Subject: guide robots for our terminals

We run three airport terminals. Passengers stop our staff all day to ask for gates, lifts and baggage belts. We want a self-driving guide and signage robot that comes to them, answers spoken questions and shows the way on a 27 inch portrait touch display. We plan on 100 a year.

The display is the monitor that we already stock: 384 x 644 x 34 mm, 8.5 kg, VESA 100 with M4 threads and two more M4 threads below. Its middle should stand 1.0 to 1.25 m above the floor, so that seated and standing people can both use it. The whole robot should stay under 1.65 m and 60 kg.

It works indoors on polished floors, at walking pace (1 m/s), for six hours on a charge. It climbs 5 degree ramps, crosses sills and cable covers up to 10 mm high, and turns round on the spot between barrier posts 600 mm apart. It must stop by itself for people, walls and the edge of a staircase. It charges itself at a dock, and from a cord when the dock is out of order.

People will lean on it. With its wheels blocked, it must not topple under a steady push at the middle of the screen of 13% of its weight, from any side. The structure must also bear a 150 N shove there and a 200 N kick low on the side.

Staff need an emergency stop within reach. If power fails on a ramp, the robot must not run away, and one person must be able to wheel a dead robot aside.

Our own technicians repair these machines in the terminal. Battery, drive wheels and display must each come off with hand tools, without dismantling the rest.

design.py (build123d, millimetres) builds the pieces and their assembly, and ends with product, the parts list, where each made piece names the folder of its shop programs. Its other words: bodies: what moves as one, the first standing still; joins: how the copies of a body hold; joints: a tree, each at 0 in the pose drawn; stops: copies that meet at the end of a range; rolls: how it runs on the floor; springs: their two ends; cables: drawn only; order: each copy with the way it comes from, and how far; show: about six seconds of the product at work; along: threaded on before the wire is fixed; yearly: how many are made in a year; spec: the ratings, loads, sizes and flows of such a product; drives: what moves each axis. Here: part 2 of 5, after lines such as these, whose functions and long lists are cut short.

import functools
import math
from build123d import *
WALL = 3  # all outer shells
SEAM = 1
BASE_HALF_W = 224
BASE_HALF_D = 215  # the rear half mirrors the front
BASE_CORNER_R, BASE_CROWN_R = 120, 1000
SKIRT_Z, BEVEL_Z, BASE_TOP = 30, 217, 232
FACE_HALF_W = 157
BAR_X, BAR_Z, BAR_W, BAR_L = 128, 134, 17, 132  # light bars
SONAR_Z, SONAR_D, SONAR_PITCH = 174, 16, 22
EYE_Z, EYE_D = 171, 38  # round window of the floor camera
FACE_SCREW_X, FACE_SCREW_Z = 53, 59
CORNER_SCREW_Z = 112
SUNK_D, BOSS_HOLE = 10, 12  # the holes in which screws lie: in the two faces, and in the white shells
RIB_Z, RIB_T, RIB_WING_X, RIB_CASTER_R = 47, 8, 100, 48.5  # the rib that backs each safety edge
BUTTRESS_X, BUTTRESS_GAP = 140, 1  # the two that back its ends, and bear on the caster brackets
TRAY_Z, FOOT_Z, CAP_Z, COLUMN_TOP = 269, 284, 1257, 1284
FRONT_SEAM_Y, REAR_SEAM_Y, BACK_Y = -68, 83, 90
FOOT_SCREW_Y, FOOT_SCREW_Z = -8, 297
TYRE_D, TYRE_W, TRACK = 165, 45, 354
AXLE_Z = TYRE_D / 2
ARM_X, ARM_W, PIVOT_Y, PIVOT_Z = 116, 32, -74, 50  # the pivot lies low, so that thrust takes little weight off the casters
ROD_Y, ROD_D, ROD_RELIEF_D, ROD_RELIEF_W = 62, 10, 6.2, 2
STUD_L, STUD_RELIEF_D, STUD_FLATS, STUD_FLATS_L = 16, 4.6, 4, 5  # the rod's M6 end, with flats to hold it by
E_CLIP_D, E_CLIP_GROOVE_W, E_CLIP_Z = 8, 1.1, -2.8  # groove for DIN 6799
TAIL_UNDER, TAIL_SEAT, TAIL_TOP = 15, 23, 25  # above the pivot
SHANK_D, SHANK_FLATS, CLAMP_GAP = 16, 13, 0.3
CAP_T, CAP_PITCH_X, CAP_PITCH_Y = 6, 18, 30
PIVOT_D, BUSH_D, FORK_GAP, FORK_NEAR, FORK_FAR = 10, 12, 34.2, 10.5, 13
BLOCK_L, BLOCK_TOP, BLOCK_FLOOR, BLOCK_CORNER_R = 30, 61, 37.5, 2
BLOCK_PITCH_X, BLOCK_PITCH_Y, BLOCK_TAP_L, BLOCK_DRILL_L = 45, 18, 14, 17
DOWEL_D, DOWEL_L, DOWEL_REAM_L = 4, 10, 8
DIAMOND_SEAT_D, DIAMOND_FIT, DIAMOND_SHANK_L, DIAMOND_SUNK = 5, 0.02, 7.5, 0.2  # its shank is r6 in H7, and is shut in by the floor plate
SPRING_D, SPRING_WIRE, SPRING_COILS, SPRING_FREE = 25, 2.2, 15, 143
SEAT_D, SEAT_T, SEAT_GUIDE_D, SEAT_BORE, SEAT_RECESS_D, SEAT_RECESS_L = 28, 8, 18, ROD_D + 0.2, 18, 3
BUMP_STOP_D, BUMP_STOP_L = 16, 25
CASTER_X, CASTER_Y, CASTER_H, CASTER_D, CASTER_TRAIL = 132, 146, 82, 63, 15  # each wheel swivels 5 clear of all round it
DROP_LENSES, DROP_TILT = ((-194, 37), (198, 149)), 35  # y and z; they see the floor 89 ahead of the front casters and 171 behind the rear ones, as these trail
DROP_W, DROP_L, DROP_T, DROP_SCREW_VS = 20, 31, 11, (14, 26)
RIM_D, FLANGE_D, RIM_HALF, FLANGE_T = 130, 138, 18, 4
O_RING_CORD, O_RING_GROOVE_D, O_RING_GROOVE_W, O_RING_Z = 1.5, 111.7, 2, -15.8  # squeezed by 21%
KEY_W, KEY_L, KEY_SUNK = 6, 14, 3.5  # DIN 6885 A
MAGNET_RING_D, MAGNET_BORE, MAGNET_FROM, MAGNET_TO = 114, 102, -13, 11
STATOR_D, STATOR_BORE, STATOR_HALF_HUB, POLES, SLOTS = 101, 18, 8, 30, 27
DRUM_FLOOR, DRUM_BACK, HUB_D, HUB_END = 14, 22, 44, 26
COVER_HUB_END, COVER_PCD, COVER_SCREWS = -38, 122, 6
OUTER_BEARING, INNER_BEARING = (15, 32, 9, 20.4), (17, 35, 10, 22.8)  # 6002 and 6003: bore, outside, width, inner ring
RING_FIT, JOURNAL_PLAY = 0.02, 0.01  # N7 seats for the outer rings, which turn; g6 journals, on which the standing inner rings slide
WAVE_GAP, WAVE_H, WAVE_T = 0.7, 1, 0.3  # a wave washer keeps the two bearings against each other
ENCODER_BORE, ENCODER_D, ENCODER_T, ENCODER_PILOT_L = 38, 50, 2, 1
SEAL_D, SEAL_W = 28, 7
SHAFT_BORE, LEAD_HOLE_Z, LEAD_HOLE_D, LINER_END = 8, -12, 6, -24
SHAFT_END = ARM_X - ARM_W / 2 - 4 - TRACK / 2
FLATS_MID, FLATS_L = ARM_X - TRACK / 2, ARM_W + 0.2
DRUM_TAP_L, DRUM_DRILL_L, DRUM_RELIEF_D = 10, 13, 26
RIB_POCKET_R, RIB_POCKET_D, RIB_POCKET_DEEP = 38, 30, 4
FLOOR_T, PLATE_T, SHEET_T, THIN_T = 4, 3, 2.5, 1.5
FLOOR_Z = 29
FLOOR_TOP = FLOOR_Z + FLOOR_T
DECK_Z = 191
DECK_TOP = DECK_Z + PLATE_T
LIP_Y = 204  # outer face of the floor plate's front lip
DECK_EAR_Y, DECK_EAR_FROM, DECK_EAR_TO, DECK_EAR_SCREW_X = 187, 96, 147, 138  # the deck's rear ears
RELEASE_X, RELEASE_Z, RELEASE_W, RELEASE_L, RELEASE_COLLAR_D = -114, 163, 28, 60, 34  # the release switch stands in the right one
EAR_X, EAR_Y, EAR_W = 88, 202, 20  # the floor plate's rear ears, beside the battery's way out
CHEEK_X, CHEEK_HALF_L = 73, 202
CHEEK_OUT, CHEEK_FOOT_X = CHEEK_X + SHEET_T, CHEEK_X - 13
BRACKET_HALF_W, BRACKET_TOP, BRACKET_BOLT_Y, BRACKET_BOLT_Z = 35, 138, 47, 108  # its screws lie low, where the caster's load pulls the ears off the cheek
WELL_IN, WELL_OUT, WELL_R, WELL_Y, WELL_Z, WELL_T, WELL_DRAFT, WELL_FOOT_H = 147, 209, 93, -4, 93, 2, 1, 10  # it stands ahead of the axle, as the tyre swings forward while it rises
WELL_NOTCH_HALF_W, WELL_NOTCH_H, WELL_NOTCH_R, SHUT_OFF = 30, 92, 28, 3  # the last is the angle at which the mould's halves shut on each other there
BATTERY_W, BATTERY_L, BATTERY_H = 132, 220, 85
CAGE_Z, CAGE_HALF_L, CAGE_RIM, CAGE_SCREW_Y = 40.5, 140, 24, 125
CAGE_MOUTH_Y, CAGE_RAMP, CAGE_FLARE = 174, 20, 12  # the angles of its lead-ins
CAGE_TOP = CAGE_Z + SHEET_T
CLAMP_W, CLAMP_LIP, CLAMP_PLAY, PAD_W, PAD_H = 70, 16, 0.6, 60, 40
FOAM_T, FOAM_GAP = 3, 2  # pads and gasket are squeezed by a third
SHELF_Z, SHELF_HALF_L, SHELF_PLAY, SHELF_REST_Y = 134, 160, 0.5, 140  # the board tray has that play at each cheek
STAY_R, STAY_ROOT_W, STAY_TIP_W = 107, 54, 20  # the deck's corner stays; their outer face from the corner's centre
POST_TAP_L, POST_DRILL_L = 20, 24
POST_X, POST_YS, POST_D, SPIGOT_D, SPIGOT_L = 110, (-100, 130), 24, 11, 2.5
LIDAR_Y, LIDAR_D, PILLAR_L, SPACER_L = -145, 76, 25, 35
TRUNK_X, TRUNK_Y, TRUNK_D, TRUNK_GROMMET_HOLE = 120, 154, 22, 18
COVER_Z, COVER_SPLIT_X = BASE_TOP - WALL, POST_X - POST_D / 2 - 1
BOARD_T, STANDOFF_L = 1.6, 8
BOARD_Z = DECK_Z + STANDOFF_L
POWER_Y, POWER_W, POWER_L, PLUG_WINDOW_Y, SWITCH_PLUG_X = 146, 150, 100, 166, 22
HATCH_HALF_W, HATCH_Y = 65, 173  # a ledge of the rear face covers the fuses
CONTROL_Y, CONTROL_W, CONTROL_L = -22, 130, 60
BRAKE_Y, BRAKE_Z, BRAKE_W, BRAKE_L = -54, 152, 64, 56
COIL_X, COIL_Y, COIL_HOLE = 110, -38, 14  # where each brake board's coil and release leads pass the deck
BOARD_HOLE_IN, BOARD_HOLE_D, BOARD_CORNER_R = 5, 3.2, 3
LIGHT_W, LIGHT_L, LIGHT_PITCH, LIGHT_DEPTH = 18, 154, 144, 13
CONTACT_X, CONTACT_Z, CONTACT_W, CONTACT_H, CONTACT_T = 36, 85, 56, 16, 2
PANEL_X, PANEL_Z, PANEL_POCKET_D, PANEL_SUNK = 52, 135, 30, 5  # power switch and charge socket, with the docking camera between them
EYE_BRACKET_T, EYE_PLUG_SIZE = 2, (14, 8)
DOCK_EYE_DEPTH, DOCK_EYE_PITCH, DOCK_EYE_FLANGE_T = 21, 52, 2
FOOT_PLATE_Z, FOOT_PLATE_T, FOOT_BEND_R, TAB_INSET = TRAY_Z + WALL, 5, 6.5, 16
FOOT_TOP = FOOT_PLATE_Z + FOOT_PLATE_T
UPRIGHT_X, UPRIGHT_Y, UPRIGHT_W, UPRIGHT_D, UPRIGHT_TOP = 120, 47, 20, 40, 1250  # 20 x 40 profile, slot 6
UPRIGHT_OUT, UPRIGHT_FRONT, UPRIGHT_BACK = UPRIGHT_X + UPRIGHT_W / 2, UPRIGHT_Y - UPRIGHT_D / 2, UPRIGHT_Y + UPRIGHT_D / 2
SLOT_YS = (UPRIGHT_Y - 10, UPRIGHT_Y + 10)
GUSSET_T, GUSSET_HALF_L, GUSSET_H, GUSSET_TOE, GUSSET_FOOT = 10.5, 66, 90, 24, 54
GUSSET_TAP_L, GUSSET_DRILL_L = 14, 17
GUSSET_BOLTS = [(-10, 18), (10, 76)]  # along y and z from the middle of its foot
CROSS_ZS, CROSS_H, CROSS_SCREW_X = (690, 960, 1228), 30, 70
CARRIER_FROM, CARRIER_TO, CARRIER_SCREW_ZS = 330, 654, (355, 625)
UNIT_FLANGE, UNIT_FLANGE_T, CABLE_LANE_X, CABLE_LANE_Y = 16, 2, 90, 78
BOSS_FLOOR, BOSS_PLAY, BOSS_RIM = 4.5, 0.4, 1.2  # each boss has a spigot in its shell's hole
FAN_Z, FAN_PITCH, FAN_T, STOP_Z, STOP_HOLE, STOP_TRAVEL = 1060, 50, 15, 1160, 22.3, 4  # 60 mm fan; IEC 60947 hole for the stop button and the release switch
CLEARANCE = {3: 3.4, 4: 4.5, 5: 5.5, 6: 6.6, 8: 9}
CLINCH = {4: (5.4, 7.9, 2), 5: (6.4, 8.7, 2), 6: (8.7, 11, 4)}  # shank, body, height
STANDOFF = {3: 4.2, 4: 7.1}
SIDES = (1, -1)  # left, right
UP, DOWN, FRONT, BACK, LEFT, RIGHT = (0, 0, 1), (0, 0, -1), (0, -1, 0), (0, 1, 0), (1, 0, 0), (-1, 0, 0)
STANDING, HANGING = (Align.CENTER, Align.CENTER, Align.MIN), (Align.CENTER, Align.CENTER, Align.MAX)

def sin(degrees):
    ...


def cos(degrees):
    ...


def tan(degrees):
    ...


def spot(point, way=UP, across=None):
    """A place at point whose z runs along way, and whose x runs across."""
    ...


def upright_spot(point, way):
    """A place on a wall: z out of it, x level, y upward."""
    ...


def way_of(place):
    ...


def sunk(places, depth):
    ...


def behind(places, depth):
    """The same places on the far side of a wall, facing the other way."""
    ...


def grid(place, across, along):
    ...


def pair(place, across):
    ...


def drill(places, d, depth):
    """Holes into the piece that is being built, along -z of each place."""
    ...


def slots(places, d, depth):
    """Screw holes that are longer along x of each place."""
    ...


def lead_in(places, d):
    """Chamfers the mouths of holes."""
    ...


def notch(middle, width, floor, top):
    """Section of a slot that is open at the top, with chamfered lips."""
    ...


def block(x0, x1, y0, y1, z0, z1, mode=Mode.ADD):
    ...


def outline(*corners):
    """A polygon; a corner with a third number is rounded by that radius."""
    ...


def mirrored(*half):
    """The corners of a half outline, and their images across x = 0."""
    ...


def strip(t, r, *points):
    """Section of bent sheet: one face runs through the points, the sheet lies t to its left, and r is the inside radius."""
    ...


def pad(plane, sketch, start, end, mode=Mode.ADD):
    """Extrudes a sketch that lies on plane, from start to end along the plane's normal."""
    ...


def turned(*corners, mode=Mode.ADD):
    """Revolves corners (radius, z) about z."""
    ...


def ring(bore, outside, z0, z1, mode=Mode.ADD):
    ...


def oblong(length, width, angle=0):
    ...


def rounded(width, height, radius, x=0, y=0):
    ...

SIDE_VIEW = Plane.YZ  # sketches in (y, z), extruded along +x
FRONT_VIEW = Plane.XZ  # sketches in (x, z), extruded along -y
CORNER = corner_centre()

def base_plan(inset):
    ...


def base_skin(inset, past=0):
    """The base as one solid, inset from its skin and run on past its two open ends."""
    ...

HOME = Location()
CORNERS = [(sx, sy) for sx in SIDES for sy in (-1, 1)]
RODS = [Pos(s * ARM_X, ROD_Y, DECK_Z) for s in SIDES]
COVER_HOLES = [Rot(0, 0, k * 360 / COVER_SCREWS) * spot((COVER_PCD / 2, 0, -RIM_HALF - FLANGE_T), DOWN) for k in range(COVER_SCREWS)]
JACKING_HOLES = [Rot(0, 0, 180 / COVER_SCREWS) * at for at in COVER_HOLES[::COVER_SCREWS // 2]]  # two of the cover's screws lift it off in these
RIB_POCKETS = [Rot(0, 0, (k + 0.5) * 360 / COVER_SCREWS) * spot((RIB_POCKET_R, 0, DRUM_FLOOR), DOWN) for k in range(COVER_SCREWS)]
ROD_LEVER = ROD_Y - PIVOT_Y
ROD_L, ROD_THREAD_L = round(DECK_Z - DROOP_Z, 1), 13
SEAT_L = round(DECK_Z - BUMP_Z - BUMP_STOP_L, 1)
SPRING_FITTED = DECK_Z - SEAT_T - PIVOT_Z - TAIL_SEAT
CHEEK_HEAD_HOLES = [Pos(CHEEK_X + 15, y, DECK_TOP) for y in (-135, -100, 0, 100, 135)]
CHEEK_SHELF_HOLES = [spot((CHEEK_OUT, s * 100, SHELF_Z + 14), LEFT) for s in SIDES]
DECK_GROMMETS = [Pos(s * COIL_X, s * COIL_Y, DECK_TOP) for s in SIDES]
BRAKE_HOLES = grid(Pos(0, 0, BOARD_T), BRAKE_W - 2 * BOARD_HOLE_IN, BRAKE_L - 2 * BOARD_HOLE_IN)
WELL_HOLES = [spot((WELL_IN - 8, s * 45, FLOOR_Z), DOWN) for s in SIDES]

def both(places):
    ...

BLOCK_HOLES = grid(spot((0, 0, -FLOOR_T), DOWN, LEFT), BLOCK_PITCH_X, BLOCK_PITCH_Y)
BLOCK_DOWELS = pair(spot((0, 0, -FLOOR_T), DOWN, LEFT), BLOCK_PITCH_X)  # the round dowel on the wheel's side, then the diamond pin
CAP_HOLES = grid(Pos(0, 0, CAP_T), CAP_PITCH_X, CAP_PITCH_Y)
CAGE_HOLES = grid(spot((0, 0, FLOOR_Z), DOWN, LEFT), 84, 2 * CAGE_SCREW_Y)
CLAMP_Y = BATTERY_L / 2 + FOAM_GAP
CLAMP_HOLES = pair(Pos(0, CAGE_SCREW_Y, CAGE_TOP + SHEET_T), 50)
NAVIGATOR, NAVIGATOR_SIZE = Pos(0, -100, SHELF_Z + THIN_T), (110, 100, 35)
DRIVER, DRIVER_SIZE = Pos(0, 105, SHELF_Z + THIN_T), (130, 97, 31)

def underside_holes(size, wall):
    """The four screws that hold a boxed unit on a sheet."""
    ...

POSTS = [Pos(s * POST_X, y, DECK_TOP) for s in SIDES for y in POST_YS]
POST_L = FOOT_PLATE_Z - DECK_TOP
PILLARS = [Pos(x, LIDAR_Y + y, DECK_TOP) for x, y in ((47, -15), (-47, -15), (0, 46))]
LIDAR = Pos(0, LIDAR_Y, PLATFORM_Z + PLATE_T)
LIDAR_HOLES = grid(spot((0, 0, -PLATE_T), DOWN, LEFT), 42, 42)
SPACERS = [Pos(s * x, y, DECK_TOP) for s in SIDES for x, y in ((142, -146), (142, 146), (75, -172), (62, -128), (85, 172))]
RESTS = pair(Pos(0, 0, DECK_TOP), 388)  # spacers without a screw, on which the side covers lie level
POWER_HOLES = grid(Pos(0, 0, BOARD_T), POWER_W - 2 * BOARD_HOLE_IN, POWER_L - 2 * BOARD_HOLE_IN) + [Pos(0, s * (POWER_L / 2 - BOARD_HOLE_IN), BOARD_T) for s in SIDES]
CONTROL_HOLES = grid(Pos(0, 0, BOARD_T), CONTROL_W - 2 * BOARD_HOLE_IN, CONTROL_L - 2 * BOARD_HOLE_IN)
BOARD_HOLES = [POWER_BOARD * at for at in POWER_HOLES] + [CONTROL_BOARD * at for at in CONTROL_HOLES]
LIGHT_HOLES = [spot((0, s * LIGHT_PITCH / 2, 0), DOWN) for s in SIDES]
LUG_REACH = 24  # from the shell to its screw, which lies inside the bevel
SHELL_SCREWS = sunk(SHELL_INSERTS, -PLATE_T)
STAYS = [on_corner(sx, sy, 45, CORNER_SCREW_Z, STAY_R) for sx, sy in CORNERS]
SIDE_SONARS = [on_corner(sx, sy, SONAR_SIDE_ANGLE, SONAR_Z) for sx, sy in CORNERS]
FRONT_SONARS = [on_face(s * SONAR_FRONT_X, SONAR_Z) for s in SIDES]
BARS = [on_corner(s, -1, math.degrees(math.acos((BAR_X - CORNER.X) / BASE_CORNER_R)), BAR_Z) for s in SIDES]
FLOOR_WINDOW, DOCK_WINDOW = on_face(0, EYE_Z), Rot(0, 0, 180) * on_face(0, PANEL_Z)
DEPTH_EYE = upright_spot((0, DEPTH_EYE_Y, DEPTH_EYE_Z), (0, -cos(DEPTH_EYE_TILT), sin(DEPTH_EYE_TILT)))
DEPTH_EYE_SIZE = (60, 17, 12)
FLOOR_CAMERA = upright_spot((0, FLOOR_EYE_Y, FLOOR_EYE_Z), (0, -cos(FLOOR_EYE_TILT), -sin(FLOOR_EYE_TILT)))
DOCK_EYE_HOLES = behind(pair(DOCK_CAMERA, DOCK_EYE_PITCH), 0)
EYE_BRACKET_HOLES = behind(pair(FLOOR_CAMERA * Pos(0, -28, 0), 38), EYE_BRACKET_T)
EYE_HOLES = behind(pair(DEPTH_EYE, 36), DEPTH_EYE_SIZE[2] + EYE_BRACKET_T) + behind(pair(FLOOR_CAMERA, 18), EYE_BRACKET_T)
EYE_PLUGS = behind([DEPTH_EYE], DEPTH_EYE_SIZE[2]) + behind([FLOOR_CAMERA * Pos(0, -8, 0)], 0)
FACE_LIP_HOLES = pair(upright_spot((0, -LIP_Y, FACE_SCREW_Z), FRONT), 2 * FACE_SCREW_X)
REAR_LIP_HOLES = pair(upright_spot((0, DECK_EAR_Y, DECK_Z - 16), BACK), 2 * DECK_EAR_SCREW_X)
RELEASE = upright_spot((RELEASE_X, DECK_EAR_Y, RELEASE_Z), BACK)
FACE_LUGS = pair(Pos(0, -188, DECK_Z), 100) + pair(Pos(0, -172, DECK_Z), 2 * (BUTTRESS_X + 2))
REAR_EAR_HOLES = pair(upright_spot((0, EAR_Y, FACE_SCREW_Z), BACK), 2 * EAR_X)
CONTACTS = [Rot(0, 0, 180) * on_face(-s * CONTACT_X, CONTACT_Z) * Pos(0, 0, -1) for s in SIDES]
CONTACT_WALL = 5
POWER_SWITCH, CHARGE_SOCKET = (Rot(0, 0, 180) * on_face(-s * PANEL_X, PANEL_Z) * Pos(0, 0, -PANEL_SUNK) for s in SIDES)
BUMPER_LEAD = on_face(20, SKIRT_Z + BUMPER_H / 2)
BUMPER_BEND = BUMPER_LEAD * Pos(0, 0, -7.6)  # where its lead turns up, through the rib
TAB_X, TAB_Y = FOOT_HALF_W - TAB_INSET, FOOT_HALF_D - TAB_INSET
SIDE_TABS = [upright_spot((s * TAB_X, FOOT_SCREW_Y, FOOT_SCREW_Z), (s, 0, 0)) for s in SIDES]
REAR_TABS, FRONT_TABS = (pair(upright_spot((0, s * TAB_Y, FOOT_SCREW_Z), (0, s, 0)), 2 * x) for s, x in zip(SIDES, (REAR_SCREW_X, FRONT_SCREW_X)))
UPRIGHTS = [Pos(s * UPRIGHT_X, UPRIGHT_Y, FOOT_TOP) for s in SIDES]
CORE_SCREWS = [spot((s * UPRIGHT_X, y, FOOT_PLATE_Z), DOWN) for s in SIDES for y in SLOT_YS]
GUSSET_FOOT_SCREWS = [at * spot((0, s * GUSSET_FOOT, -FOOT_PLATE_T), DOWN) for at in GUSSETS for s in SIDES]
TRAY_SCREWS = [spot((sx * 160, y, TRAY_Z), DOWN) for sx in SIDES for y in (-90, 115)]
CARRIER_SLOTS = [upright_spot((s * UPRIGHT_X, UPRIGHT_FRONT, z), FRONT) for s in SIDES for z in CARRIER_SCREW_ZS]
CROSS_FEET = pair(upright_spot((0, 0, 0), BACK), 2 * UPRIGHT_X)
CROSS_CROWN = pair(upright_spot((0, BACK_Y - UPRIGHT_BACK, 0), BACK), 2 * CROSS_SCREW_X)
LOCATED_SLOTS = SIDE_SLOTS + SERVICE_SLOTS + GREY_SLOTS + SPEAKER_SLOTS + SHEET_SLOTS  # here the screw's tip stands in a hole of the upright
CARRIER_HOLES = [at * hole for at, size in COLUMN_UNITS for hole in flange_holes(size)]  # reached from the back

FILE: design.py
def make_battery_cage():
    """A channel in which the pack slides out at the rear, with a ramp and flared rims at its mouth. A pack that is turned round meets the front lip with its handle."""
    side, top, lead = BATTERY_W / 2 + 0.5 + SHEET_T, CAGE_Z + CAGE_RIM, 14
    nose, knee, flare = -CAGE_HALF_L - 1 - 2 * SHEET_T, CAGE_MOUTH_Y + 12, CAGE_MOUTH_Y + 6
    with BuildPart() as cage:
        pad(FRONT_VIEW, strip(SHEET_T, SHEET_T, (-side, top), (-side, CAGE_Z), (side, CAGE_Z), (side, top)), -CAGE_MOUTH_Y, CAGE_HALF_L)
        tongue = strip(SHEET_T, SHEET_T, (nose, top), (nose, CAGE_Z), (knee, CAGE_Z), (knee + lead * cos(CAGE_RAMP), CAGE_Z - lead * sin(CAGE_RAMP)))
        pad(SIDE_VIEW, tongue, 10 - side, side - 10)
        for s in SIDES:
            rim = [(s * side, CAGE_MOUTH_Y - 5), (s * side, flare), (s * (side + lead * sin(CAGE_FLARE)), flare + lead * cos(CAGE_FLARE))]
            pad(Plane.XY, strip(SHEET_T, SHEET_T, *rim[::s]), CAGE_Z + 8, top)
        pad(Plane.XY, rounded(90, 190, 10), CAGE_Z, CAGE_TOP, Mode.SUBTRACT)
        drill(sunk(CAGE_HOLES, CAGE_Z - FLOOR_Z), STANDOFF[4], SHEET_T)
        drill(sunk(both(CLAMP_HOLES), SHEET_T), CLINCH[4][0], SHEET_T)
    return cage.part


def make_battery_clamp():
    """A Z whose lip reaches over the pack."""
    lip = CAGE_TOP + BATTERY_H + CLAMP_PLAY
    with BuildPart() as clamp:
        section = strip(SHEET_T, SHEET_T, (CLAMP_Y - CLAMP_LIP, lip), (CLAMP_Y, lip), (CLAMP_Y, CAGE_TOP), (CAGE_HALF_L, CAGE_TOP))
        pad(SIDE_VIEW, section, -CLAMP_W / 2, CLAMP_W / 2)
        drill(CLAMP_HOLES, CLEARANCE[4], SHEET_T)
    return clamp.part


def make_battery_pad():
    with BuildPart() as foam:
        pad(Plane.XY, rounded(PAD_W, PAD_H, 3), 0, FOAM_T)
    return foam.part


def make_board_tray():
    with BuildPart() as tray:
        side, rim = CHEEK_X - SHELF_PLAY, SHELF_Z + 22
        pad(FRONT_VIEW, strip(THIN_T, THIN_T, (-side, rim), (-side, SHELF_Z), (side, SHELF_Z), (side, rim)), -SHELF_HALF_L, SHELF_HALF_L)
        pad(SIDE_VIEW, outline(*mirrored((SHELF_HALF_L, SHELF_Z), (SHELF_HALF_L, SHELF_Z + 8, 3), (SHELF_HALF_L - 25, rim, 5))), -side, side, Mode.INTERSECT)
        pad(Plane.XY, rounded(100, 70, 10), SHELF_Z, SHELF_Z + THIN_T, Mode.SUBTRACT)
        for at, size in ((NAVIGATOR, NAVIGATOR_SIZE), (DRIVER, DRIVER_SIZE)):
            drill([at * hole for hole in underside_holes(size, THIN_T)], CLEARANCE[4], THIN_T)
        drill(sunk(both(CHEEK_SHELF_HOLES), SHEET_T + SHELF_PLAY), CLINCH[4][0], THIN_T)
    return tray.part


def make_deck():
    edge, nose, heel, tail = BASE_HALF_W - 9, 184, DECK_EAR_Y - 2 * PLATE_T, POWER_Y + POWER_L / 2 + 2
    diagonal = CORNER.X + CORNER.Y + (STAY_R - 2 * PLATE_T) / sin(45)  # x + y along the edges from which the stays bend down
    flank = [(205, diagonal - 205, 10), (edge, 88, 10)]
    half = [(38, -112, 8), (38, -203, 3), (66, -203, 5), (92, -nose, 10), (diagonal - nose, -nose, 10), *((x, -y, r) for x, y, r in flank), *reversed(flank),
            (diagonal - heel, heel), (DECK_EAR_FROM - 6, heel, 3), (80, tail, 5)]
    with BuildPart() as deck:
        pad(Plane.XY, outline(*mirrored(*half)), DECK_Z, DECK_TOP)
        for s in SIDES:
            ear = strip(PLATE_T, PLATE_T, (DECK_EAR_Y, RELEASE_Z - 18), (DECK_EAR_Y, DECK_TOP), (heel - 5, DECK_TOP))
            pad(SIDE_VIEW, ear, s * DECK_EAR_FROM, s * DECK_EAR_TO)
        drill([RELEASE], STOP_HOLE, PLATE_T)
        pad(Plane(RELEASE), rounded(3.2, 6, 0.5, 0, -10), -PLATE_T, 0, Mode.SUBTRACT)  # for the switch's key
        for at in STAYS:
            stay = strip(PLATE_T, PLATE_T, (0, CORNER_SCREW_Z - 10), (0, DECK_TOP), (-12, DECK_TOP))
            pad(Plane((at.position.X, at.position.Y, 0), x_dir=way_of(at), z_dir=way_of(at).cross(Vector(UP))), stay, -STAY_ROOT_W / 2, STAY_ROOT_W / 2)
            root = DECK_Z - 16 - CORNER_SCREW_Z
            for s in SIDES:
                taper = outline((s * STAY_TIP_W / 2, -10), (s * STAY_ROOT_W / 2, -10), (s * STAY_ROOT_W / 2, root))
                pad(Plane(at), taper, -PLATE_T, 0, Mode.SUBTRACT)
        windows = [rounded(130, 26, 8, 0, 26), rounded(124, 24, 8, 0, PLUG_WINDOW_Y), rounded(110, 24, 8, 0, -73)]
        windows += [rounded(40, 110, 12, s * 163) for s in SIDES] + [rounded(36, 34, 10, sx * 160, sy * 108) for sx, sy in CORNERS]
        windows += [rounded(30, 44, 8, s * ARM_X) for s in SIDES]  # for the key to the shaft caps' screws
        for window in windows:
            pad(Plane.XY, window, DECK_Z, DECK_TOP, Mode.SUBTRACT)
        drill(DECK_GROMMETS, COIL_HOLE, PLATE_T)
        drill(POSTS, SPIGOT_D + 0.3, PLATE_T)
        drill(sunk(RODS, -PLATE_T), CLEARANCE[6], PLATE_T)
        drill(both(CHEEK_HEAD_HOLES), CLEARANCE[5], PLATE_T)
        drill(sunk(FACE_LUGS, -PLATE_T) + SHELL_SCREWS, CLEARANCE[4], PLATE_T)
        drill(STAYS + REAR_LIP_HOLES + PILLARS + SPACERS + RESTS, CLINCH[4][0], PLATE_T)
        drill(sunk(BOARD_HOLES, BOARD_Z + BOARD_T - DECK_TOP), STANDOFF[3], PLATE_T)
    return deck.part


def make_post():
    radius, spigot = POST_D / 2, SPIGOT_D / 2
    with BuildPart() as post:
        foot = [(spigot - 0.5, -SPIGOT_L), (spigot, 0.5 - SPIGOT_L), (spigot, 0), (radius - 0.5, 0), (radius, 0.5)]
        turned((0, -SPIGOT_L), *foot, *((r, POST_L - z) for r, z in reversed(foot)), (0, POST_L + SPIGOT_L))
        ends = [spot((0, 0, -SPIGOT_L), DOWN), Pos(0, 0, POST_L + SPIGOT_L)]
        drill(ends, 8, POST_TAP_L)
        drill(ends, 6.8, POST_DRILL_L)
    return post.part


def make_lidar_platform():
    with BuildPart() as platform:
        pad(Plane.XY, outline(*mirrored((56, -30, 8), (56, 0, 10), (12, 56, 10))), -PLATE_T, 0)
        drill([LIDAR.inverse() * at for at in sunk(PILLARS, -PILLAR_L - PLATE_T)], CLEARANCE[4], PLATE_T)
        drill(LIDAR_HOLES, CLEARANCE[3], PLATE_T)
        drill([Pos(0, 20, 0)], 14, PLATE_T)  # for the lidar's plug
    return platform.part


def well_skin(inset):
    """The wheel well as one solid, drafted from its foot."""
    radius, near, far = WELL_R - inset, WELL_IN + inset, WELL_OUT - inset
    foot, top = radius + (WELL_Z - FLOOR_TOP) * tan(WELL_DRAFT), WELL_Z + WELL_R
    lean = (top - FLOOR_TOP) * tan(WELL_DRAFT)
    with BuildPart() as skin:
        with BuildSketch(SIDE_VIEW.offset(near)):
            with BuildLine():
                ThreePointArc((radius, WELL_Z), (0, WELL_Z + radius), (-radius, WELL_Z))
                Polyline((-radius, WELL_Z), (-foot, FLOOR_TOP), (foot, FLOOR_TOP), (radius, WELL_Z))
            make_face()
        extrude(amount=far - near, dir=LEFT)
        pad(FRONT_VIEW, outline((near, FLOOR_TOP), (far, FLOOR_TOP), (far - lean, top + 1), (near + lean, top + 1)), -2 * WELL_R, 2 * WELL_R, Mode.INTERSECT)
        ends = skin.faces().sort_by(Axis.X)
        fillet([edge for face in (ends[0], ends[-1]) for edge in face.edges() if edge.center().Z > FLOOR_TOP + 1], 5 - inset)
    return skin.part


def well_notch():
    """The hub rises in it. Its edges lean as the mould's shut-off does."""
    return outline(*mirrored((WELL_NOTCH_HALF_W + WELL_NOTCH_H * tan(SHUT_OFF), FLOOR_TOP), (WELL_NOTCH_HALF_W, FLOOR_TOP + WELL_NOTCH_H, WELL_NOTCH_R)))


def make_wheel_well():
    with BuildPart() as well:
        add(well_skin(0))
        for at in sunk(WELL_HOLES, FLOOR_T):
            with BuildSketch(Plane.XY.shift_origin((at.position.X, at.position.Y, 0)).offset(FLOOR_TOP)) as foot:
                Circle(4.8)
                Rectangle(10, 3, align=(Align.MIN, Align.CENTER))
                fillet(foot.vertices().filter_by_position(Axis.X, 0, 5), WELL_T / 2)
            extrude(amount=WELL_FOOT_H, taper=WELL_DRAFT)
        inner_wall = well.faces().filter_by(lambda face: face.normal_at().X < -0.99).sort_by(SortBy.AREA)[-1]
        fillet([edge for edge in inner_wall.edges() if FLOOR_TOP + 1 < edge.center().Z < FLOOR_TOP + WELL_FOOT_H + 1], WELL_T / 2)
        add(well_skin(WELL_T), mode=Mode.SUBTRACT)
        pad(SIDE_VIEW, well_notch(), WELL_IN, TRACK / 2, Mode.SUBTRACT)
        drill(sunk(WELL_HOLES, FLOOR_T), 5, WELL_FOOT_H)  # for M4 inserts
    return well.part


def insert_holes(places, d):
    drill(places, d + 1, 2 * d + 1)


# ================================================================ suspension
def make_pivot_block():
    near, far, high = -FORK_GAP / 2 - FORK_NEAR, FORK_GAP / 2 + FORK_FAR, BLOCK_TOP - FLOOR_TOP
    with BuildPart() as fork:
        block(near, far, -BLOCK_L / 2, BLOCK_L / 2, 0, high)
        fillet(fork.edges().filter_by(Axis.Z), BLOCK_CORNER_R)
        pad(FRONT_VIEW, notch(0, FORK_GAP, BLOCK_FLOOR - FLOOR_TOP, high), -BLOCK_L, BLOCK_L, Mode.SUBTRACT)
        eye = [spot((near, 0, PIVOT_Z - FLOOR_TOP), RIGHT)]
        drill(eye, PIVOT_D, FORK_NEAR)
        lead_in(eye, PIVOT_D)
        drill([spot((far, 0, PIVOT_Z - FLOOR_TOP), LEFT)], 8, FORK_FAR)
        drill(sunk(BLOCK_HOLES, FLOOR_T), 5, BLOCK_TAP_L)
        drill(sunk(BLOCK_HOLES, FLOOR_T), 4.2, BLOCK_DRILL_L)
        for at, d in zip(sunk(BLOCK_DOWELS, FLOOR_T), (DOWEL_D, DIAMOND_SEAT_D)):
            drill([at], d, DOWEL_REAM_L)
    return fork.part


ARM_PAD = AXLE_Z + SHANK_FLATS / 2 - CLAMP_GAP - PIVOT_Z
ARM_SEAT_Y, ARM_SEAT, ARM_SLOT_Y, ARM_SLOT = ROD_LEVER + 4, (34, 28), ROD_LEVER + 3.3, (22, 12)  # spring and rod move toward the tip as the tail rises and squeezes the bump stop
ARM_NOTCH_W, ARM_NOTCH_Z = SHANK_D + 0.2, AXLE_Z - SHANK_FLATS / 2 - PIVOT_Z
ARM_TAP_L, ARM_DRILL_L = 12, 15
ARM_EYES = [spot((s * ARM_W / 2, 0, 0), (s, 0, 0)) for s in SIDES]


def arm_side():
    axle, tip = -PIVOT_Y, ROD_LEVER + 24
    return outline((-7, -14, 11), (axle + 20, TAIL_UNDER, 20), (tip, TAIL_UNDER, 2), (tip, TAIL_TOP, 2), (axle + 34, TAIL_TOP, 12),
                   (axle + 24, ARM_PAD, 3), (axle - 24, ARM_PAD, 3), (-14.5, 7, 11))


def make_swing_arm():
    axle = -PIVOT_Y
    with BuildPart() as arm:
        pad(SIDE_VIEW, arm_side(), -ARM_W / 2, ARM_W / 2)
        drill(ARM_EYES, BUSH_D, ARM_W)
        lead_in(ARM_EYES, BUSH_D)
        pad(SIDE_VIEW, notch(axle, ARM_NOTCH_W, ARM_NOTCH_Z, ARM_PAD), -ARM_W, ARM_W, Mode.SUBTRACT)
        screws = grid(Pos(0, axle, ARM_PAD), CAP_PITCH_X, CAP_PITCH_Y)
        drill(screws, 5, ARM_TAP_L)
        drill(screws, 4.2, ARM_DRILL_L)
        pad(Plane.XY.shift_origin((0, ARM_SEAT_Y, 0)), oblong(*ARM_SEAT, 90), TAIL_SEAT, TAIL_TOP, Mode.SUBTRACT)
        pad(Plane.XY.shift_origin((0, ARM_SLOT_Y, 0)), oblong(*ARM_SLOT, 90), 0, TAIL_TOP, Mode.SUBTRACT)
    return arm.part


def make_shaft_cap():
    with BuildPart() as cap:
        pad(Plane.XY, rounded(ARM_W, CAP_PITCH_Y + 16, 4), 0, CAP_T)
        drill(CAP_HOLES, CLEARANCE[5], CAP_T)
    return cap.part

def make_guide_rod():
    """Its E-clip and its droop nut keep seat and spring on the arm, before the deck goes over its stud."""
    radius, tip = ROD_D / 2, -ROD_L - ROD_THREAD_L
    with BuildPart() as rod:
        stud = [(0, STUD_L), (2.2, STUD_L), (3, STUD_L - 0.8), (3, ROD_RELIEF_W), (STUD_RELIEF_D / 2, ROD_RELIEF_W), (STUD_RELIEF_D / 2, 0)]
        relief = [(ROD_RELIEF_D / 2, -ROD_L), (ROD_RELIEF_D / 2, -ROD_L - ROD_RELIEF_W), (4, -ROD_L - ROD_RELIEF_W)]
        turned(*stud, (radius, 0), (radius, -ROD_L), *relief, (4, tip + 1), (3, tip), (0, tip))
        ring(E_CLIP_D, 2 * ROD_D, E_CLIP_Z, E_CLIP_Z + E_CLIP_GROOVE_W, Mode.SUBTRACT)
        for s in SIDES:
            block(-radius, radius, s * STUD_FLATS / 2, s * radius, STUD_L - STUD_FLATS_L, STUD_L, Mode.SUBTRACT)
    return rod.part


def make_spring_seat():
    bore, guide = SEAT_BORE / 2, SEAT_GUIDE_D / 2
    with BuildPart() as seat:
        turned((bore, 0), (SEAT_D / 2, 0), (SEAT_D / 2, -SEAT_T), (guide, -SEAT_T), (guide, 1 - SEAT_L), (guide - 1, -SEAT_L), (bore, -SEAT_L))
        drill([HOME], SEAT_RECESS_D, SEAT_RECESS_L)  # for the E-clip
    return seat.part


def make_spring():
    with BuildPart() as spring:
        ring(SPRING_D - 2 * SPRING_WIRE, SPRING_D, 0, SPRING_FITTED)
    return spring.part


def make_bump_stop():
    with BuildPart() as stop:
        ring(ROD_D - 0.3, BUMP_STOP_D, -BUMP_STOP_L, 0)
    return stop.part


# ================================================================ hub motor
STATOR_SEAT_D, COLLAR_D = STATOR_BORE + 0.03, 22
KEY = spot((0, KEY_SUNK - STATOR_BORE / 2, 0), FRONT, UP)  # middle of the keyway's floor
KEYWAY_W = KEY_W - 0.02  # P9
SHAFT_TIP = DRUM_FLOOR + OUTER_BEARING[2] - 0.5
INNER_BEARING_Z = -RIM_HALF - INNER_BEARING[2]
DRUM_MOUTH, SPIGOT_END = -RIM_HALF, MAGNET_FROM - 0.5
SHAFT_BORE_L = LEAD_HOLE_Z + LEAD_HOLE_D / 2 - SHAFT_END
LEAD_HOLES = [spot((0, s * COLLAR_D / 2, LEAD_HOLE_Z), (0, s, 0)) for s in SIDES]  # one for the phases, one for the sensors' lead


def shaft_nose():
    journal, seat = (OUTER_BEARING[0] - JOURNAL_PLAY) / 2, STATOR_SEAT_D / 2
    return [(journal - 0.5, SHAFT_TIP), (journal, SHAFT_TIP - 0.5), (journal, DRUM_FLOOR), (seat - 0.5, DRUM_FLOOR), (seat, DRUM_FLOOR - 1), (seat, -STATOR_HALF_HUB),
            (COLLAR_D / 2, -STATOR_HALF_HUB)]


def shaft_shank():
    journal, shank, collar_z = (INNER_BEARING[0] - JOURNAL_PLAY) / 2, SHANK_D / 2, WAVE_GAP - RIM_HALF
    return [(shank - 0.5, SHAFT_END), (shank, SHAFT_END + 1), (shank, INNER_BEARING_Z - 1), (journal, INNER_BEARING_Z), (journal, collar_z), (COLLAR_D / 2, collar_z)]


def make_motor_shaft():
    collar, shank = COLLAR_D / 2, SHANK_D / 2
    with BuildPart() as shaft:
        turned((0, SHAFT_TIP), *shaft_nose(), *reversed(shaft_shank()), (0, SHAFT_END))
        drill([spot((0, 0, SHAFT_END), DOWN)], SHAFT_BORE, SHAFT_BORE_L)
        drill(LEAD_HOLES[:1], LEAD_HOLE_D, COLLAR_D)
        pad(Plane(KEY), oblong(KEY_L, KEYWAY_W), 0, KEY_W, Mode.SUBTRACT)
        for s in SIDES:
            block(-shank, shank, s * SHANK_FLATS / 2, s * collar, FLATS_MID - FLATS_L / 2, FLATS_MID + FLATS_L / 2, Mode.SUBTRACT)
    return shaft.part


def drum_outside():
    rim, flange, hub = RIM_D / 2, FLANGE_D / 2, HUB_D / 2
    return [(rim - 1, DRUM_MOUTH), (rim, DRUM_MOUTH + 1), (rim, RIM_HALF), (flange, RIM_HALF), (flange, DRUM_BACK - 1), (flange - 1, DRUM_BACK),
            (hub + 4, DRUM_BACK), (hub, HUB_END)]


def drum_inside():
    bore, seat, shoulder = MAGNET_RING_D / 2 + 0.03, (OUTER_BEARING[1] - RING_FIT) / 2, DRUM_FLOOR + OUTER_BEARING[2]
    return [(bore + 0.4, DRUM_MOUTH), (bore, DRUM_MOUTH + 1), (bore, MAGNET_TO), (bore - 2, MAGNET_TO), (bore - 2, DRUM_FLOOR), (seat + 0.5, DRUM_FLOOR),
            (seat, DRUM_FLOOR + 0.5), (seat, shoulder), (DRUM_RELIEF_D / 2, shoulder), (DRUM_RELIEF_D / 2, shoulder + 1)]


def make_motor_drum():
    with BuildPart() as drum:
        turned(*drum_outside(), (0, HUB_END), (0, drum_inside()[-1][1]), *reversed(drum_inside()))
        drill(RIB_POCKETS, RIB_POCKET_D, RIB_POCKET_DEEP)
        screws = sunk(COVER_HOLES, FLANGE_T)
        drill(screws, 4, DRUM_TAP_L)
        drill(screws, 3.3, DRUM_DRILL_L)
    return drum.part


def cover_outside():
    flange, hub, back = FLANGE_D / 2, HUB_D / 2, -RIM_HALF - FLANGE_T
    return [(hub - 1, COVER_HUB_END), (hub, COVER_HUB_END + 1), (hub, back - 3), (hub + 3, back), (flange - 1, back), (flange, back + 1), (flange, -RIM_HALF)]


def cover_spigot():
    spigot = MAGNET_RING_D / 2
    return [(spigot - 0.5, SPIGOT_END), (spigot, SPIGOT_END - 0.5), (spigot, -RIM_HALF)]


def cover_inside():
    recess, seat, seal = MAGNET_RING_D / 2 - 3, (INNER_BEARING[1] - RING_FIT) / 2, SEAL_D / 2
    pilot, floor = ENCODER_D / 2 + 0.03, ENCODER_PILOT_L - RIM_HALF  # centres the encoder ring
    return [(recess, SPIGOT_END), (recess, floor), (pilot, floor), (pilot, -RIM_HALF), (seat + 0.5, -RIM_HALF), (seat, -RIM_HALF - 0.5), (seat, INNER_BEARING_Z),
            (seal + 0.5, INNER_BEARING_Z), (seal, INNER_BEARING_Z - 1), (seal, COVER_HUB_END + 2), (10, COVER_HUB_END + 2), (10, COVER_HUB_END)]


def make_motor_cover():
    with BuildPart() as cover:
        turned(*cover_outside(), *reversed(cover_spigot()), *cover_inside())
        ring(O_RING_GROOVE_D, RIM_D, O_RING_Z - O_RING_GROOVE_W / 2, O_RING_Z + O_RING_GROOVE_W / 2, Mode.SUBTRACT)
        drill(COVER_HOLES, CLEARANCE[4], FLANGE_T)
        drill(JACKING_HOLES, 4, FLANGE_T)
    return cover.part


def make_o_ring():
    with BuildPart() as o_ring:
        Torus((O_RING_GROOVE_D + MAGNET_RING_D) / 4, O_RING_CORD / 2)
    return o_ring.part


def make_key():
    with BuildPart() as key:
        pad(Plane.XY, oblong(KEY_L, KEY_W), 0, KEY_W)
    return key.part


# ================================================================ shells of the base
def base_shell(x0, x1, y0, y1):
    """Starts the piece that is being built as the part of the base's wall that lies in a rectangle."""
    add(base_skin(0))
    add(base_skin(WALL, 5), mode=Mode.SUBTRACT)
    block(x0, x1, y0, y1, 0, FOOT_Z, Mode.INTERSECT)


def side_shell_holes():
    sonars = [(at, SONAR_D + 0.2) for sonar in sunk(SIDE_SONARS[:2], -2) for at in pair(sonar, SONAR_PITCH)]
    return sonars + [(at, BOSS_HOLE) for at in sunk(STAYS[:2], STAY_R - BASE_CORNER_R - 2)]


def make_base_side_shell():
    with BuildPart() as shell:
        base_shell(FACE_HALF_W, 2 * BASE_HALF_W, -BASE_HALF_D, BASE_HALF_D)
        for at, d in side_shell_holes():
            drill([at], d, 10)
    return shell.part


def end_wall(lip_holes, *rib_edge):
    """What the sensor face and the rear face share, built as at the front: wall, bottom lip, bosses for sunk screws, and the backing of the safety edge.

    The rib's edge lies on the floor plate's lip or ears. Beyond them it curves round the casters' swing to two buttresses, whose knees bear on the
    caster brackets and whose heads are screwed to the deck.
    """
    knee, head, tip = -CASTER_Y - BRACKET_HALF_W - BUTTRESS_GAP, -DECK_EAR_Y - 1, FACE_HALF_W - SEAM - 1
    buttress = outline((-BASE_HALF_D, RIB_Z), (-CASTER_Y - RIB_CASTER_R, RIB_Z), (-CASTER_Y - RIB_CASTER_R, RIB_Z + RIB_T), (knee, CASTER_H - 14), (knee, CASTER_H + 28),
                       (head, RELEASE_Z - 24), (head, DECK_Z), (-BASE_HALF_D, DECK_Z))
    with BuildPart() as fittings:
        pad(Plane.XY, base_plan(1), SKIRT_Z, FLOOR_TOP)
        pad(Plane.XY, base_plan(8), SKIRT_Z, FLOOR_TOP, Mode.SUBTRACT)
        block(-FACE_SCREW_X - 12, FACE_SCREW_X + 12, -BASE_HALF_D, 0, 0, FOOT_Z, Mode.INTERSECT)
        pad(Plane.XY, outline(*mirrored(*rib_edge, (RIB_WING_X, knee - 4), (tip, knee - 4), (tip, -BASE_HALF_D))), RIB_Z, RIB_Z + RIB_T)
        drill([Pos(s * CASTER_X, -CASTER_Y, RIB_Z + RIB_T) for s in SIDES], 2 * RIB_CASTER_R, RIB_T)
        for s in SIDES:
            pad(SIDE_VIEW, buttress, s * BUTTRESS_X - RIB_T / 2, s * BUTTRESS_X + RIB_T / 2)
        with Locations(*lip_holes):
            Cylinder(8, 20, align=STANDING)
        add(base_skin(1), mode=Mode.INTERSECT)
    with BuildPart() as wall:
        base_shell(SEAM - FACE_HALF_W, FACE_HALF_W - SEAM, -2 * BASE_HALF_D, 0)
        add(fittings.part)
        drill(sunk(lip_holes, -20), SUNK_D, 20 - BOSS_FLOOR)
        drill(sunk(lip_holes, -20), CLEARANCE[4], 20)
        drill(sunk([BUMPER_LEAD], -1), 8, WALL + 2)
        drill([Pos(BUMPER_BEND.position.X, BUMPER_BEND.position.Y, RIB_Z + RIB_T)], 7, RIB_T)
    return wall.part


def window_rim(place):
    with Locations(place):
        Cylinder(EYE_D / 2 + 3, 5, align=HANGING)


def window_seat(place):
    drill(sunk([place], -1), EYE_D + 0.8, WALL + 1)
    drill([place], EYE_D - 5, 6)


def eye_pocket(more, deep):
    """Side view of the depth camera's recess: its floor runs out level, its roof along the line of sight."""
    half = DEPTH_EYE_SIZE[1] / 2 + 0.5 + more
    inner = [(DEPTH_EYE * Pos(0, v, w)).position for v, w in ((half, 30), (half, -deep), (-half, -deep), (-half, 0))]
    return outline(*((p.Y, p.Z) for p in inner), (-BASE_HALF_D - 10, inner[-1].Z - 2))


def make_sensor_face():
    half_eye = DEPTH_EYE_SIZE[0] / 2 + 1
    light_screws = [at * hole for at in sunk(BARS, LIGHT_DEPTH) for hole in LIGHT_HOLES]
    with BuildPart() as fittings:
        for at in BARS:
            pad(Plane(at), oblong(LIGHT_L, BAR_W + 5, 90), -LIGHT_DEPTH, 0)
        window_rim(FLOOR_WINDOW)
        with Locations(*sunk(EYE_BRACKET_HOLES, EYE_BRACKET_T)):
            Cylinder(4.5, 30, align=HANGING)
        pad(SIDE_VIEW, eye_pocket(2, 4), -half_eye - 2, half_eye + 2)
        for at in FACE_LUGS:
            block(at.position.X - 6, at.position.X + 6, -BASE_HALF_D, at.position.Y + 6, DECK_Z - 11, DECK_Z)
        for at in FRONT_SONARS:
            pad(Plane(at), oblong(SONAR_PITCH + SONAR_D + 4, SONAR_D + 4), -7, 0)
        add(base_skin(1), mode=Mode.INTERSECT)
    with BuildPart() as face:
        add(end_wall(FACE_LIP_HOLES, (RIB_WING_X, -LIP_Y)))
        add(fittings.part)
        for at in BARS:
            pad(Plane(at), oblong(BAR_L + 0.8, BAR_W + 0.8, 90), -WALL, 1, Mode.SUBTRACT)
            pad(Plane(at), oblong(BAR_L - 3, BAR_W - 3, 90), -LIGHT_DEPTH, 0, Mode.SUBTRACT)
        window_seat(FLOOR_WINDOW)
        pad(SIDE_VIEW, eye_pocket(0, 8), -half_eye, half_eye, Mode.SUBTRACT)
        drill(sunk([at for sonar in FRONT_SONARS for at in pair(sonar, SONAR_PITCH)], -1), SONAR_D + 0.6, 9)
        insert_holes(light_screws + sunk(EYE_BRACKET_HOLES, EYE_BRACKET_T), 3)
        insert_holes(FACE_LUGS, 4)
    return face.part


def make_rear_face():
    """Four screws from behind hold it. Its three leads are long enough to lay it on the floor; unplugged, it leaves battery and fuses open."""
    camera_bosses, collar = sunk(DOCK_EYE_HOLES, DOCK_EYE_FLANGE_T), RELEASE * Pos(0, 0, 1)
    rib_edge = (FACE_SCREW_X, 10 - EAR_Y), (EAR_X - EAR_W, -EAR_Y), (RIB_WING_X, -EAR_Y)  # deeper between the ears
    with BuildPart() as fittings:
        block(-HATCH_HALF_W, HATCH_HALF_W, HATCH_Y, BASE_HALF_D, COVER_Z, BASE_TOP)
        for at in CONTACTS:
            pad(Plane(at), rounded(CONTACT_W + 6, CONTACT_H + 6, 5), -CONTACT_WALL, 0)
        with Locations(*sunk([POWER_SWITCH, CHARGE_SOCKET], WALL)):
            Cylinder(PANEL_POCKET_D / 2 + 2, PANEL_SUNK + WALL, align=STANDING)
        with Locations(collar):
            Cylinder(RELEASE_COLLAR_D / 2 + WALL, 30, align=STANDING)
        window_rim(DOCK_WINDOW)
        with Locations(*camera_bosses):
            Cylinder(4.5, DOCK_EYE_DEPTH, align=HANGING)
        add(base_skin(1), mode=Mode.INTERSECT)
    with BuildPart() as face:
        add(end_wall([Rot(0, 0, 180) * at for at in REAR_LIP_HOLES + REAR_EAR_HOLES], *rib_edge), rotation=(0, 0, 180))
        add(fittings.part)
        for at in CONTACTS:
            pad(Plane(at), rounded(CONTACT_W + 0.8, CONTACT_H + 0.8, 3), 0, 3, Mode.SUBTRACT)
        drill(CONTACTS, CLEARANCE[4], 6)
        drill(sunk([POWER_SWITCH, CHARGE_SOCKET], -PANEL_SUNK - 1), PANEL_POCKET_D, PANEL_SUNK + 1)
        drill([POWER_SWITCH], 20.3, WALL)
        drill([CHARGE_SOCKET], 16.3, WALL)
        drill(behind([collar], 0), RELEASE_COLLAR_D, 30)
        window_seat(DOCK_WINDOW)
        insert_holes(camera_bosses, 3)
        for s in SIDES:
            sight = upright_spot((s * (CHEEK_OUT + DROP_T / 2), BASE_HALF_D, DROP_LENSES[1][1] - 22), BACK)
            pad(Plane(sight), oblong(38, 14, 90), -10, 0, Mode.SUBTRACT)  # for the drop sensor
            for k in range(5):
                pad(Plane(upright_spot((s * 44, BASE_HALF_D, 166 + 9 * k), BACK)), oblong(44, 4), -10, 0, Mode.SUBTRACT)  # vents
    return face.part


def top_cover(x0, x1, y0, y1):
    """Starts the piece that is being built as one of the base's four top covers; each slides out through the gap with the column in place."""
    pad(Plane.XY, base_plan(BASE_TOP - BEVEL_Z + WALL / sin(45) + SEAM), COVER_Z, BASE_TOP)
    block(x0, x1, y0, y1, 0, FOOT_Z, Mode.INTERSECT)
    drill([Pos(0, LIDAR_Y, BASE_TOP)], LIDAR_D + 3, WALL)
    drill(sunk(SPACERS, DECK_TOP - BASE_TOP), CLEARANCE[4], WALL)


def make_front_cover():
    with BuildPart() as cover:
        top_cover(-COVER_SPLIT_X, COVER_SPLIT_X, -BASE_HALF_D, LIDAR_Y - SEAM)
    return cover.part


def make_centre_cover():
    with BuildPart() as cover:
        top_cover(-COVER_SPLIT_X, COVER_SPLIT_X, LIDAR_Y, BASE_HALF_D)
        block(-HATCH_HALF_W - SEAM, HATCH_HALF_W + SEAM, HATCH_Y - SEAM, BASE_HALF_D, COVER_Z, BASE_TOP, Mode.SUBTRACT)
    return cover.part


def side_cover(s, trunk):
    gap = POST_D + 2
    notches = [oblong(2 * gap, gap).moved(Pos(s * (POST_X - gap / 2), y)) for y in POST_YS]
    if trunk:
        notches.append(rounded(3 * TRUNK_D, TRUNK_D + 6, 8, TRUNK_X - TRUNK_D, TRUNK_Y - 3))
    with BuildPart() as cover:
        top_cover(s * (COVER_SPLIT_X + SEAM), s * BASE_HALF_W, -BASE_HALF_D, BASE_HALF_D)
        for cut_out in notches:
            pad(Plane.XY, cut_out, COVER_Z, BASE_TOP, Mode.SUBTRACT)
    return cover.part


def make_left_cover():
    return side_cover(1, trunk=True)


def make_right_cover():
    return side_cover(-1, trunk=False)


def make_shell_lug():
    with BuildPart() as lug:
        block(-LUG_REACH - 5, 0, -12, 12, -12, 0)
        with Locations((WALL - BASE_CROWN_R, 0, 0)):
            Cylinder(BASE_CROWN_R - WALL, 30, rotation=(0, 0, 90), mode=Mode.INTERSECT)
        fillet(lug.edges().filter_by(Axis.Z).group_by(Axis.X)[0], 4)
        insert_holes([Pos(-LUG_REACH, 0, 0)], 4)
    return lug.part


def boss_spigot(wall, hole):
    """Adds the spigot that stands in the shell's hole, a little under its skin. wall is the shell's outer face."""
    with Locations(wall * Pos(0, 0, -0.5)):
        Cylinder((hole - BOSS_PLAY) / 2, WALL, align=HANGING)


def boss_bore(length, hole, screw):
    """Makes the boss a cup, in whose floor the shell's screw lies."""
    mouth = Pos(0, 0, length + 2 * WALL)
    drill([mouth], hole - BOSS_PLAY - 2 * BOSS_RIM, length + 2 * WALL - BOSS_FLOOR)
    drill([mouth], CLEARANCE[screw], length + 2 * WALL)


def boss_flat(length, radius):
    """A flat on top, by which the boss is held the right way up."""
    block(-radius, radius, radius - 1, radius, 0, length + WALL, Mode.SUBTRACT)


def make_corner_boss():
    length = BASE_CORNER_R - WALL - STAY_R
    with BuildPart() as boss:
        Cylinder(BOSS_HOLE / 2 + 3, length, align=STANDING)
        with Locations((0, 0, -STAY_R)):
            Cylinder(BASE_CORNER_R - WALL, 30, rotation=(90, 0, 0), mode=Mode.INTERSECT)
        boss_spigot(Pos(0, 0, length + WALL), BOSS_HOLE)
        boss_bore(length, BOSS_HOLE, 4)
        boss_flat(length, BOSS_HOLE / 2 + 3)
    return boss.part


def make_diffuser():
    with BuildPart() as diffuser:
        pad(Plane.XY, oblong(BAR_L, BAR_W, 90), -WALL, 0)
    return diffuser.part


def make_dock_window():
    with BuildPart() as window:
        Cylinder(EYE_D / 2, WALL, align=HANGING)
    return window.part


def make_camera_bracket():
    top, foot = (DEPTH_EYE * Pos(0, 8, -DEPTH_EYE_SIZE[2])).position, (FLOOR_CAMERA * Pos(0, -35, 0)).position
    knee = Axis(top, Plane(DEPTH_EYE).y_dir).intersect(Plane(FLOOR_CAMERA))
    with BuildPart() as bracket:
        pad(SIDE_VIEW, strip(EYE_BRACKET_T, EYE_BRACKET_T, *((p.Y, p.Z) for p in (top, knee, foot))), -25, 25)
        drill(EYE_BRACKET_HOLES + EYE_HOLES, CLEARANCE[3], EYE_BRACKET_T)
        for at in EYE_PLUGS:
            pad(Plane(at), rounded(*EYE_PLUG_SIZE, 2), 0, EYE_BRACKET_T, Mode.SUBTRACT)  # passes a USB-C plug
    return bracket.part


def make_charging_contact():
    with BuildPart() as contact:
        pad(Plane.XY, rounded(CONTACT_W, CONTACT_H, 3), 0, CONTACT_T)
        drill([Pos(0, 0, CONTACT_T)], 4, CONTACT_T)
    return contact.part


# ================================================================ circuit boards
def bare_board(width, length, holes):
    with BuildPart() as board:
        pad(Plane.XY, rounded(width, length, BOARD_CORNER_R), 0, BOARD_T)
        drill(holes, BOARD_HOLE_D, BOARD_T)
    return board.part


def make_power_board():
    with BuildPart() as board:
        add(bare_board(POWER_W, POWER_L, POWER_HOLES))
        drill(pair(Pos(SWITCH_PLUG_X, PLUG_WINDOW_Y - POWER_Y + 3.2, BOARD_T), 16), 3, BOARD_T)  # for the pegs of the Mega-Fit header
    return board.part


def make_control_board():
    return bare_board(CONTROL_W, CONTROL_L, CONTROL_HOLES)


def make_brake_board():
    return bare_board(BRAKE_W, BRAKE_L, BRAKE_HOLES)


def make_light_board():
    return bare_board(LIGHT_W, LIGHT_L, LIGHT_HOLES)


# ================================================================ column frame
def make_foot_plate():
    bend = FOOT_BEND_R + FOOT_PLATE_T
    with BuildPart() as plate:
        pad(Plane.XY, rounded(2 * (TAB_X - bend), 2 * (TAB_Y - bend), 80), FOOT_PLATE_Z, FOOT_TOP)
        for at in SIDE_TABS + REAR_TABS + FRONT_TABS:
            tab = strip(FOOT_PLATE_T, FOOT_BEND_R, (-20, FOOT_PLATE_Z), (0, FOOT_PLATE_Z), (0, FOOT_SCREW_Z + 10))
            pad(Plane((at.position.X, at.position.Y, 0), x_dir=way_of(at), z_dir=way_of(at).cross(Vector(UP))), tab, -15, 15)
        for y in (-65, 75):
            pad(Plane.XY, rounded(140, 100, 20, 0, y), FOOT_PLATE_Z, FOOT_TOP, Mode.SUBTRACT)
        drill(sunk(POSTS, DECK_TOP - FOOT_TOP), SPIGOT_D + 0.3, FOOT_PLATE_T)
        drill([Pos(TRUNK_X, TRUNK_Y, FOOT_TOP)], TRUNK_GROMMET_HOLE, FOOT_PLATE_T)
        drill(CORE_SCREWS, CLEARANCE[5], FOOT_PLATE_T)
        drill(GUSSET_FOOT_SCREWS, CLEARANCE[6], FOOT_PLATE_T)
        drill(FRONT_TABS, CLEARANCE[4], FOOT_PLATE_T)
        drill(SIDE_TABS + REAR_TABS + sunk(TRAY_SCREWS, WALL), CLINCH[4][0], FOOT_PLATE_T)
    return plate.part


UPRIGHT_L = UPRIGHT_TOP - FOOT_TOP
UPRIGHT_CORES = [(0, y - UPRIGHT_Y) for y in SLOT_YS]
UPRIGHT_TAPS = [spot((*core, 0), DOWN) for core in UPRIGHT_CORES] + [Pos(*UPRIGHT_CORES[1], UPRIGHT_L)]
UPRIGHT_CORE_D, UPRIGHT_TAP_L = 4.2, 16
SLOT_LIP, SLOT_DEPTH = 1.8, 6.2
LOCATING_D, LOCATING_DEEP = 5.2, 16  # from the front and the back into the hollow middle; from the side right through, so that an upright fits either side
UPRIGHT_LOCATORS = [UPRIGHTS[0].inverse() * at for at in LOCATED_SLOTS if at.position.X > 0]


def locating_depth(place):
    return UPRIGHT_W if way_of(place).X > 0.5 else LOCATING_DEEP


def upright_section():
    slot = outline(*mirrored((3.1, 1), (3.1, -SLOT_LIP), (5.5, -SLOT_LIP), (5.5, -3.5), (2.8, -SLOT_DEPTH)))
    slots = [Pos(0, s * UPRIGHT_D / 2) * Rot(0, 0, 90 - s * 90) for s in SIDES]
    slots += [Pos(s * UPRIGHT_W / 2, y) * Rot(0, 0, -s * 90) for s in SIDES for _, y in UPRIGHT_CORES]
    with BuildSketch() as section:
        RectangleRounded(UPRIGHT_W, UPRIGHT_D, 1.5)
        with Locations(*slots):
            add(slot, mode=Mode.SUBTRACT)
        add(outline(*mirrored((2, -6), (7.5, -1.5), (7.5, 1.5), (2, 6))), mode=Mode.SUBTRACT)
        with Locations(*UPRIGHT_CORES):
            Circle(UPRIGHT_CORE_D / 2, mode=Mode.SUBTRACT)
    return section.sketch


def make_upright():
    """Holes in the slots' floors, drilled in one jig, set the height of all that hangs on it: each T-nut is slid over its hole."""
    with BuildPart() as upright:
        pad(Plane.XY, upright_section(), 0, UPRIGHT_L)
        drill(UPRIGHT_TAPS, 5, UPRIGHT_TAP_L)
        for at in UPRIGHT_LOCATORS:
            drill([at], LOCATING_D, locating_depth(at))
    return upright.part


def gusset_side():
    return outline(*mirrored((GUSSET_HALF_L, 0, 1), (GUSSET_HALF_L, GUSSET_TOE, 6), (UPRIGHT_D / 2, GUSSET_H, 6)))


def make_foot_block():
    with BuildPart() as gusset:
        pad(SIDE_VIEW, gusset_side(), -GUSSET_T / 2, GUSSET_T / 2)
        drill([spot((GUSSET_T / 2, y, z), LEFT) for y, z in GUSSET_BOLTS], CLEARANCE[5], GUSSET_T)
        feet = [spot((0, s * GUSSET_FOOT, 0), DOWN) for s in SIDES]
        drill(feet, 6, GUSSET_TAP_L)
        drill(feet, 5, GUSSET_DRILL_L)
    return gusset.part

def make_cross_member():
    rise, tip, riser = BACK_Y - WALL - UPRIGHT_BACK - SHEET_T, UPRIGHT_OUT, UPRIGHT_X - 17
    with BuildPart() as member:
        pad(Plane.XY, strip(SHEET_T, SHEET_T, (-tip, 0), (-riser, 0), (-riser, rise), (riser, rise), (riser, 0), (tip, 0)), -CROSS_H / 2, CROSS_H / 2)
        drill(sunk(CROSS_FEET[:1], -SHEET_T), CLEARANCE[5], SHEET_T)
        slots(sunk(CROSS_FEET[1:], -SHEET_T), CLEARANCE[5], SHEET_T)
        drill(sunk(CROSS_CROWN, WALL), CLINCH[4][0], SHEET_T)
    return member.part


def make_computer_tray():
    rim = UPRIGHT_FRONT - 20
    with BuildPart() as tray:
        pad(SIDE_VIEW, strip(SHEET_T, SHEET_T, (rim, CARRIER_FROM), (UPRIGHT_FRONT, CARRIER_FROM), (UPRIGHT_FRONT, CARRIER_TO), (rim, CARRIER_TO)), 1 - UPRIGHT_OUT, UPRIGHT_OUT - 1)
        drill(sunk(CARRIER_SLOTS, -SHEET_T), CLEARANCE[5], SHEET_T)
        drill(sunk(CARRIER_HOLES, UNIT_FLANGE_T), CLINCH[4][0], SHEET_T)
    return tray.part
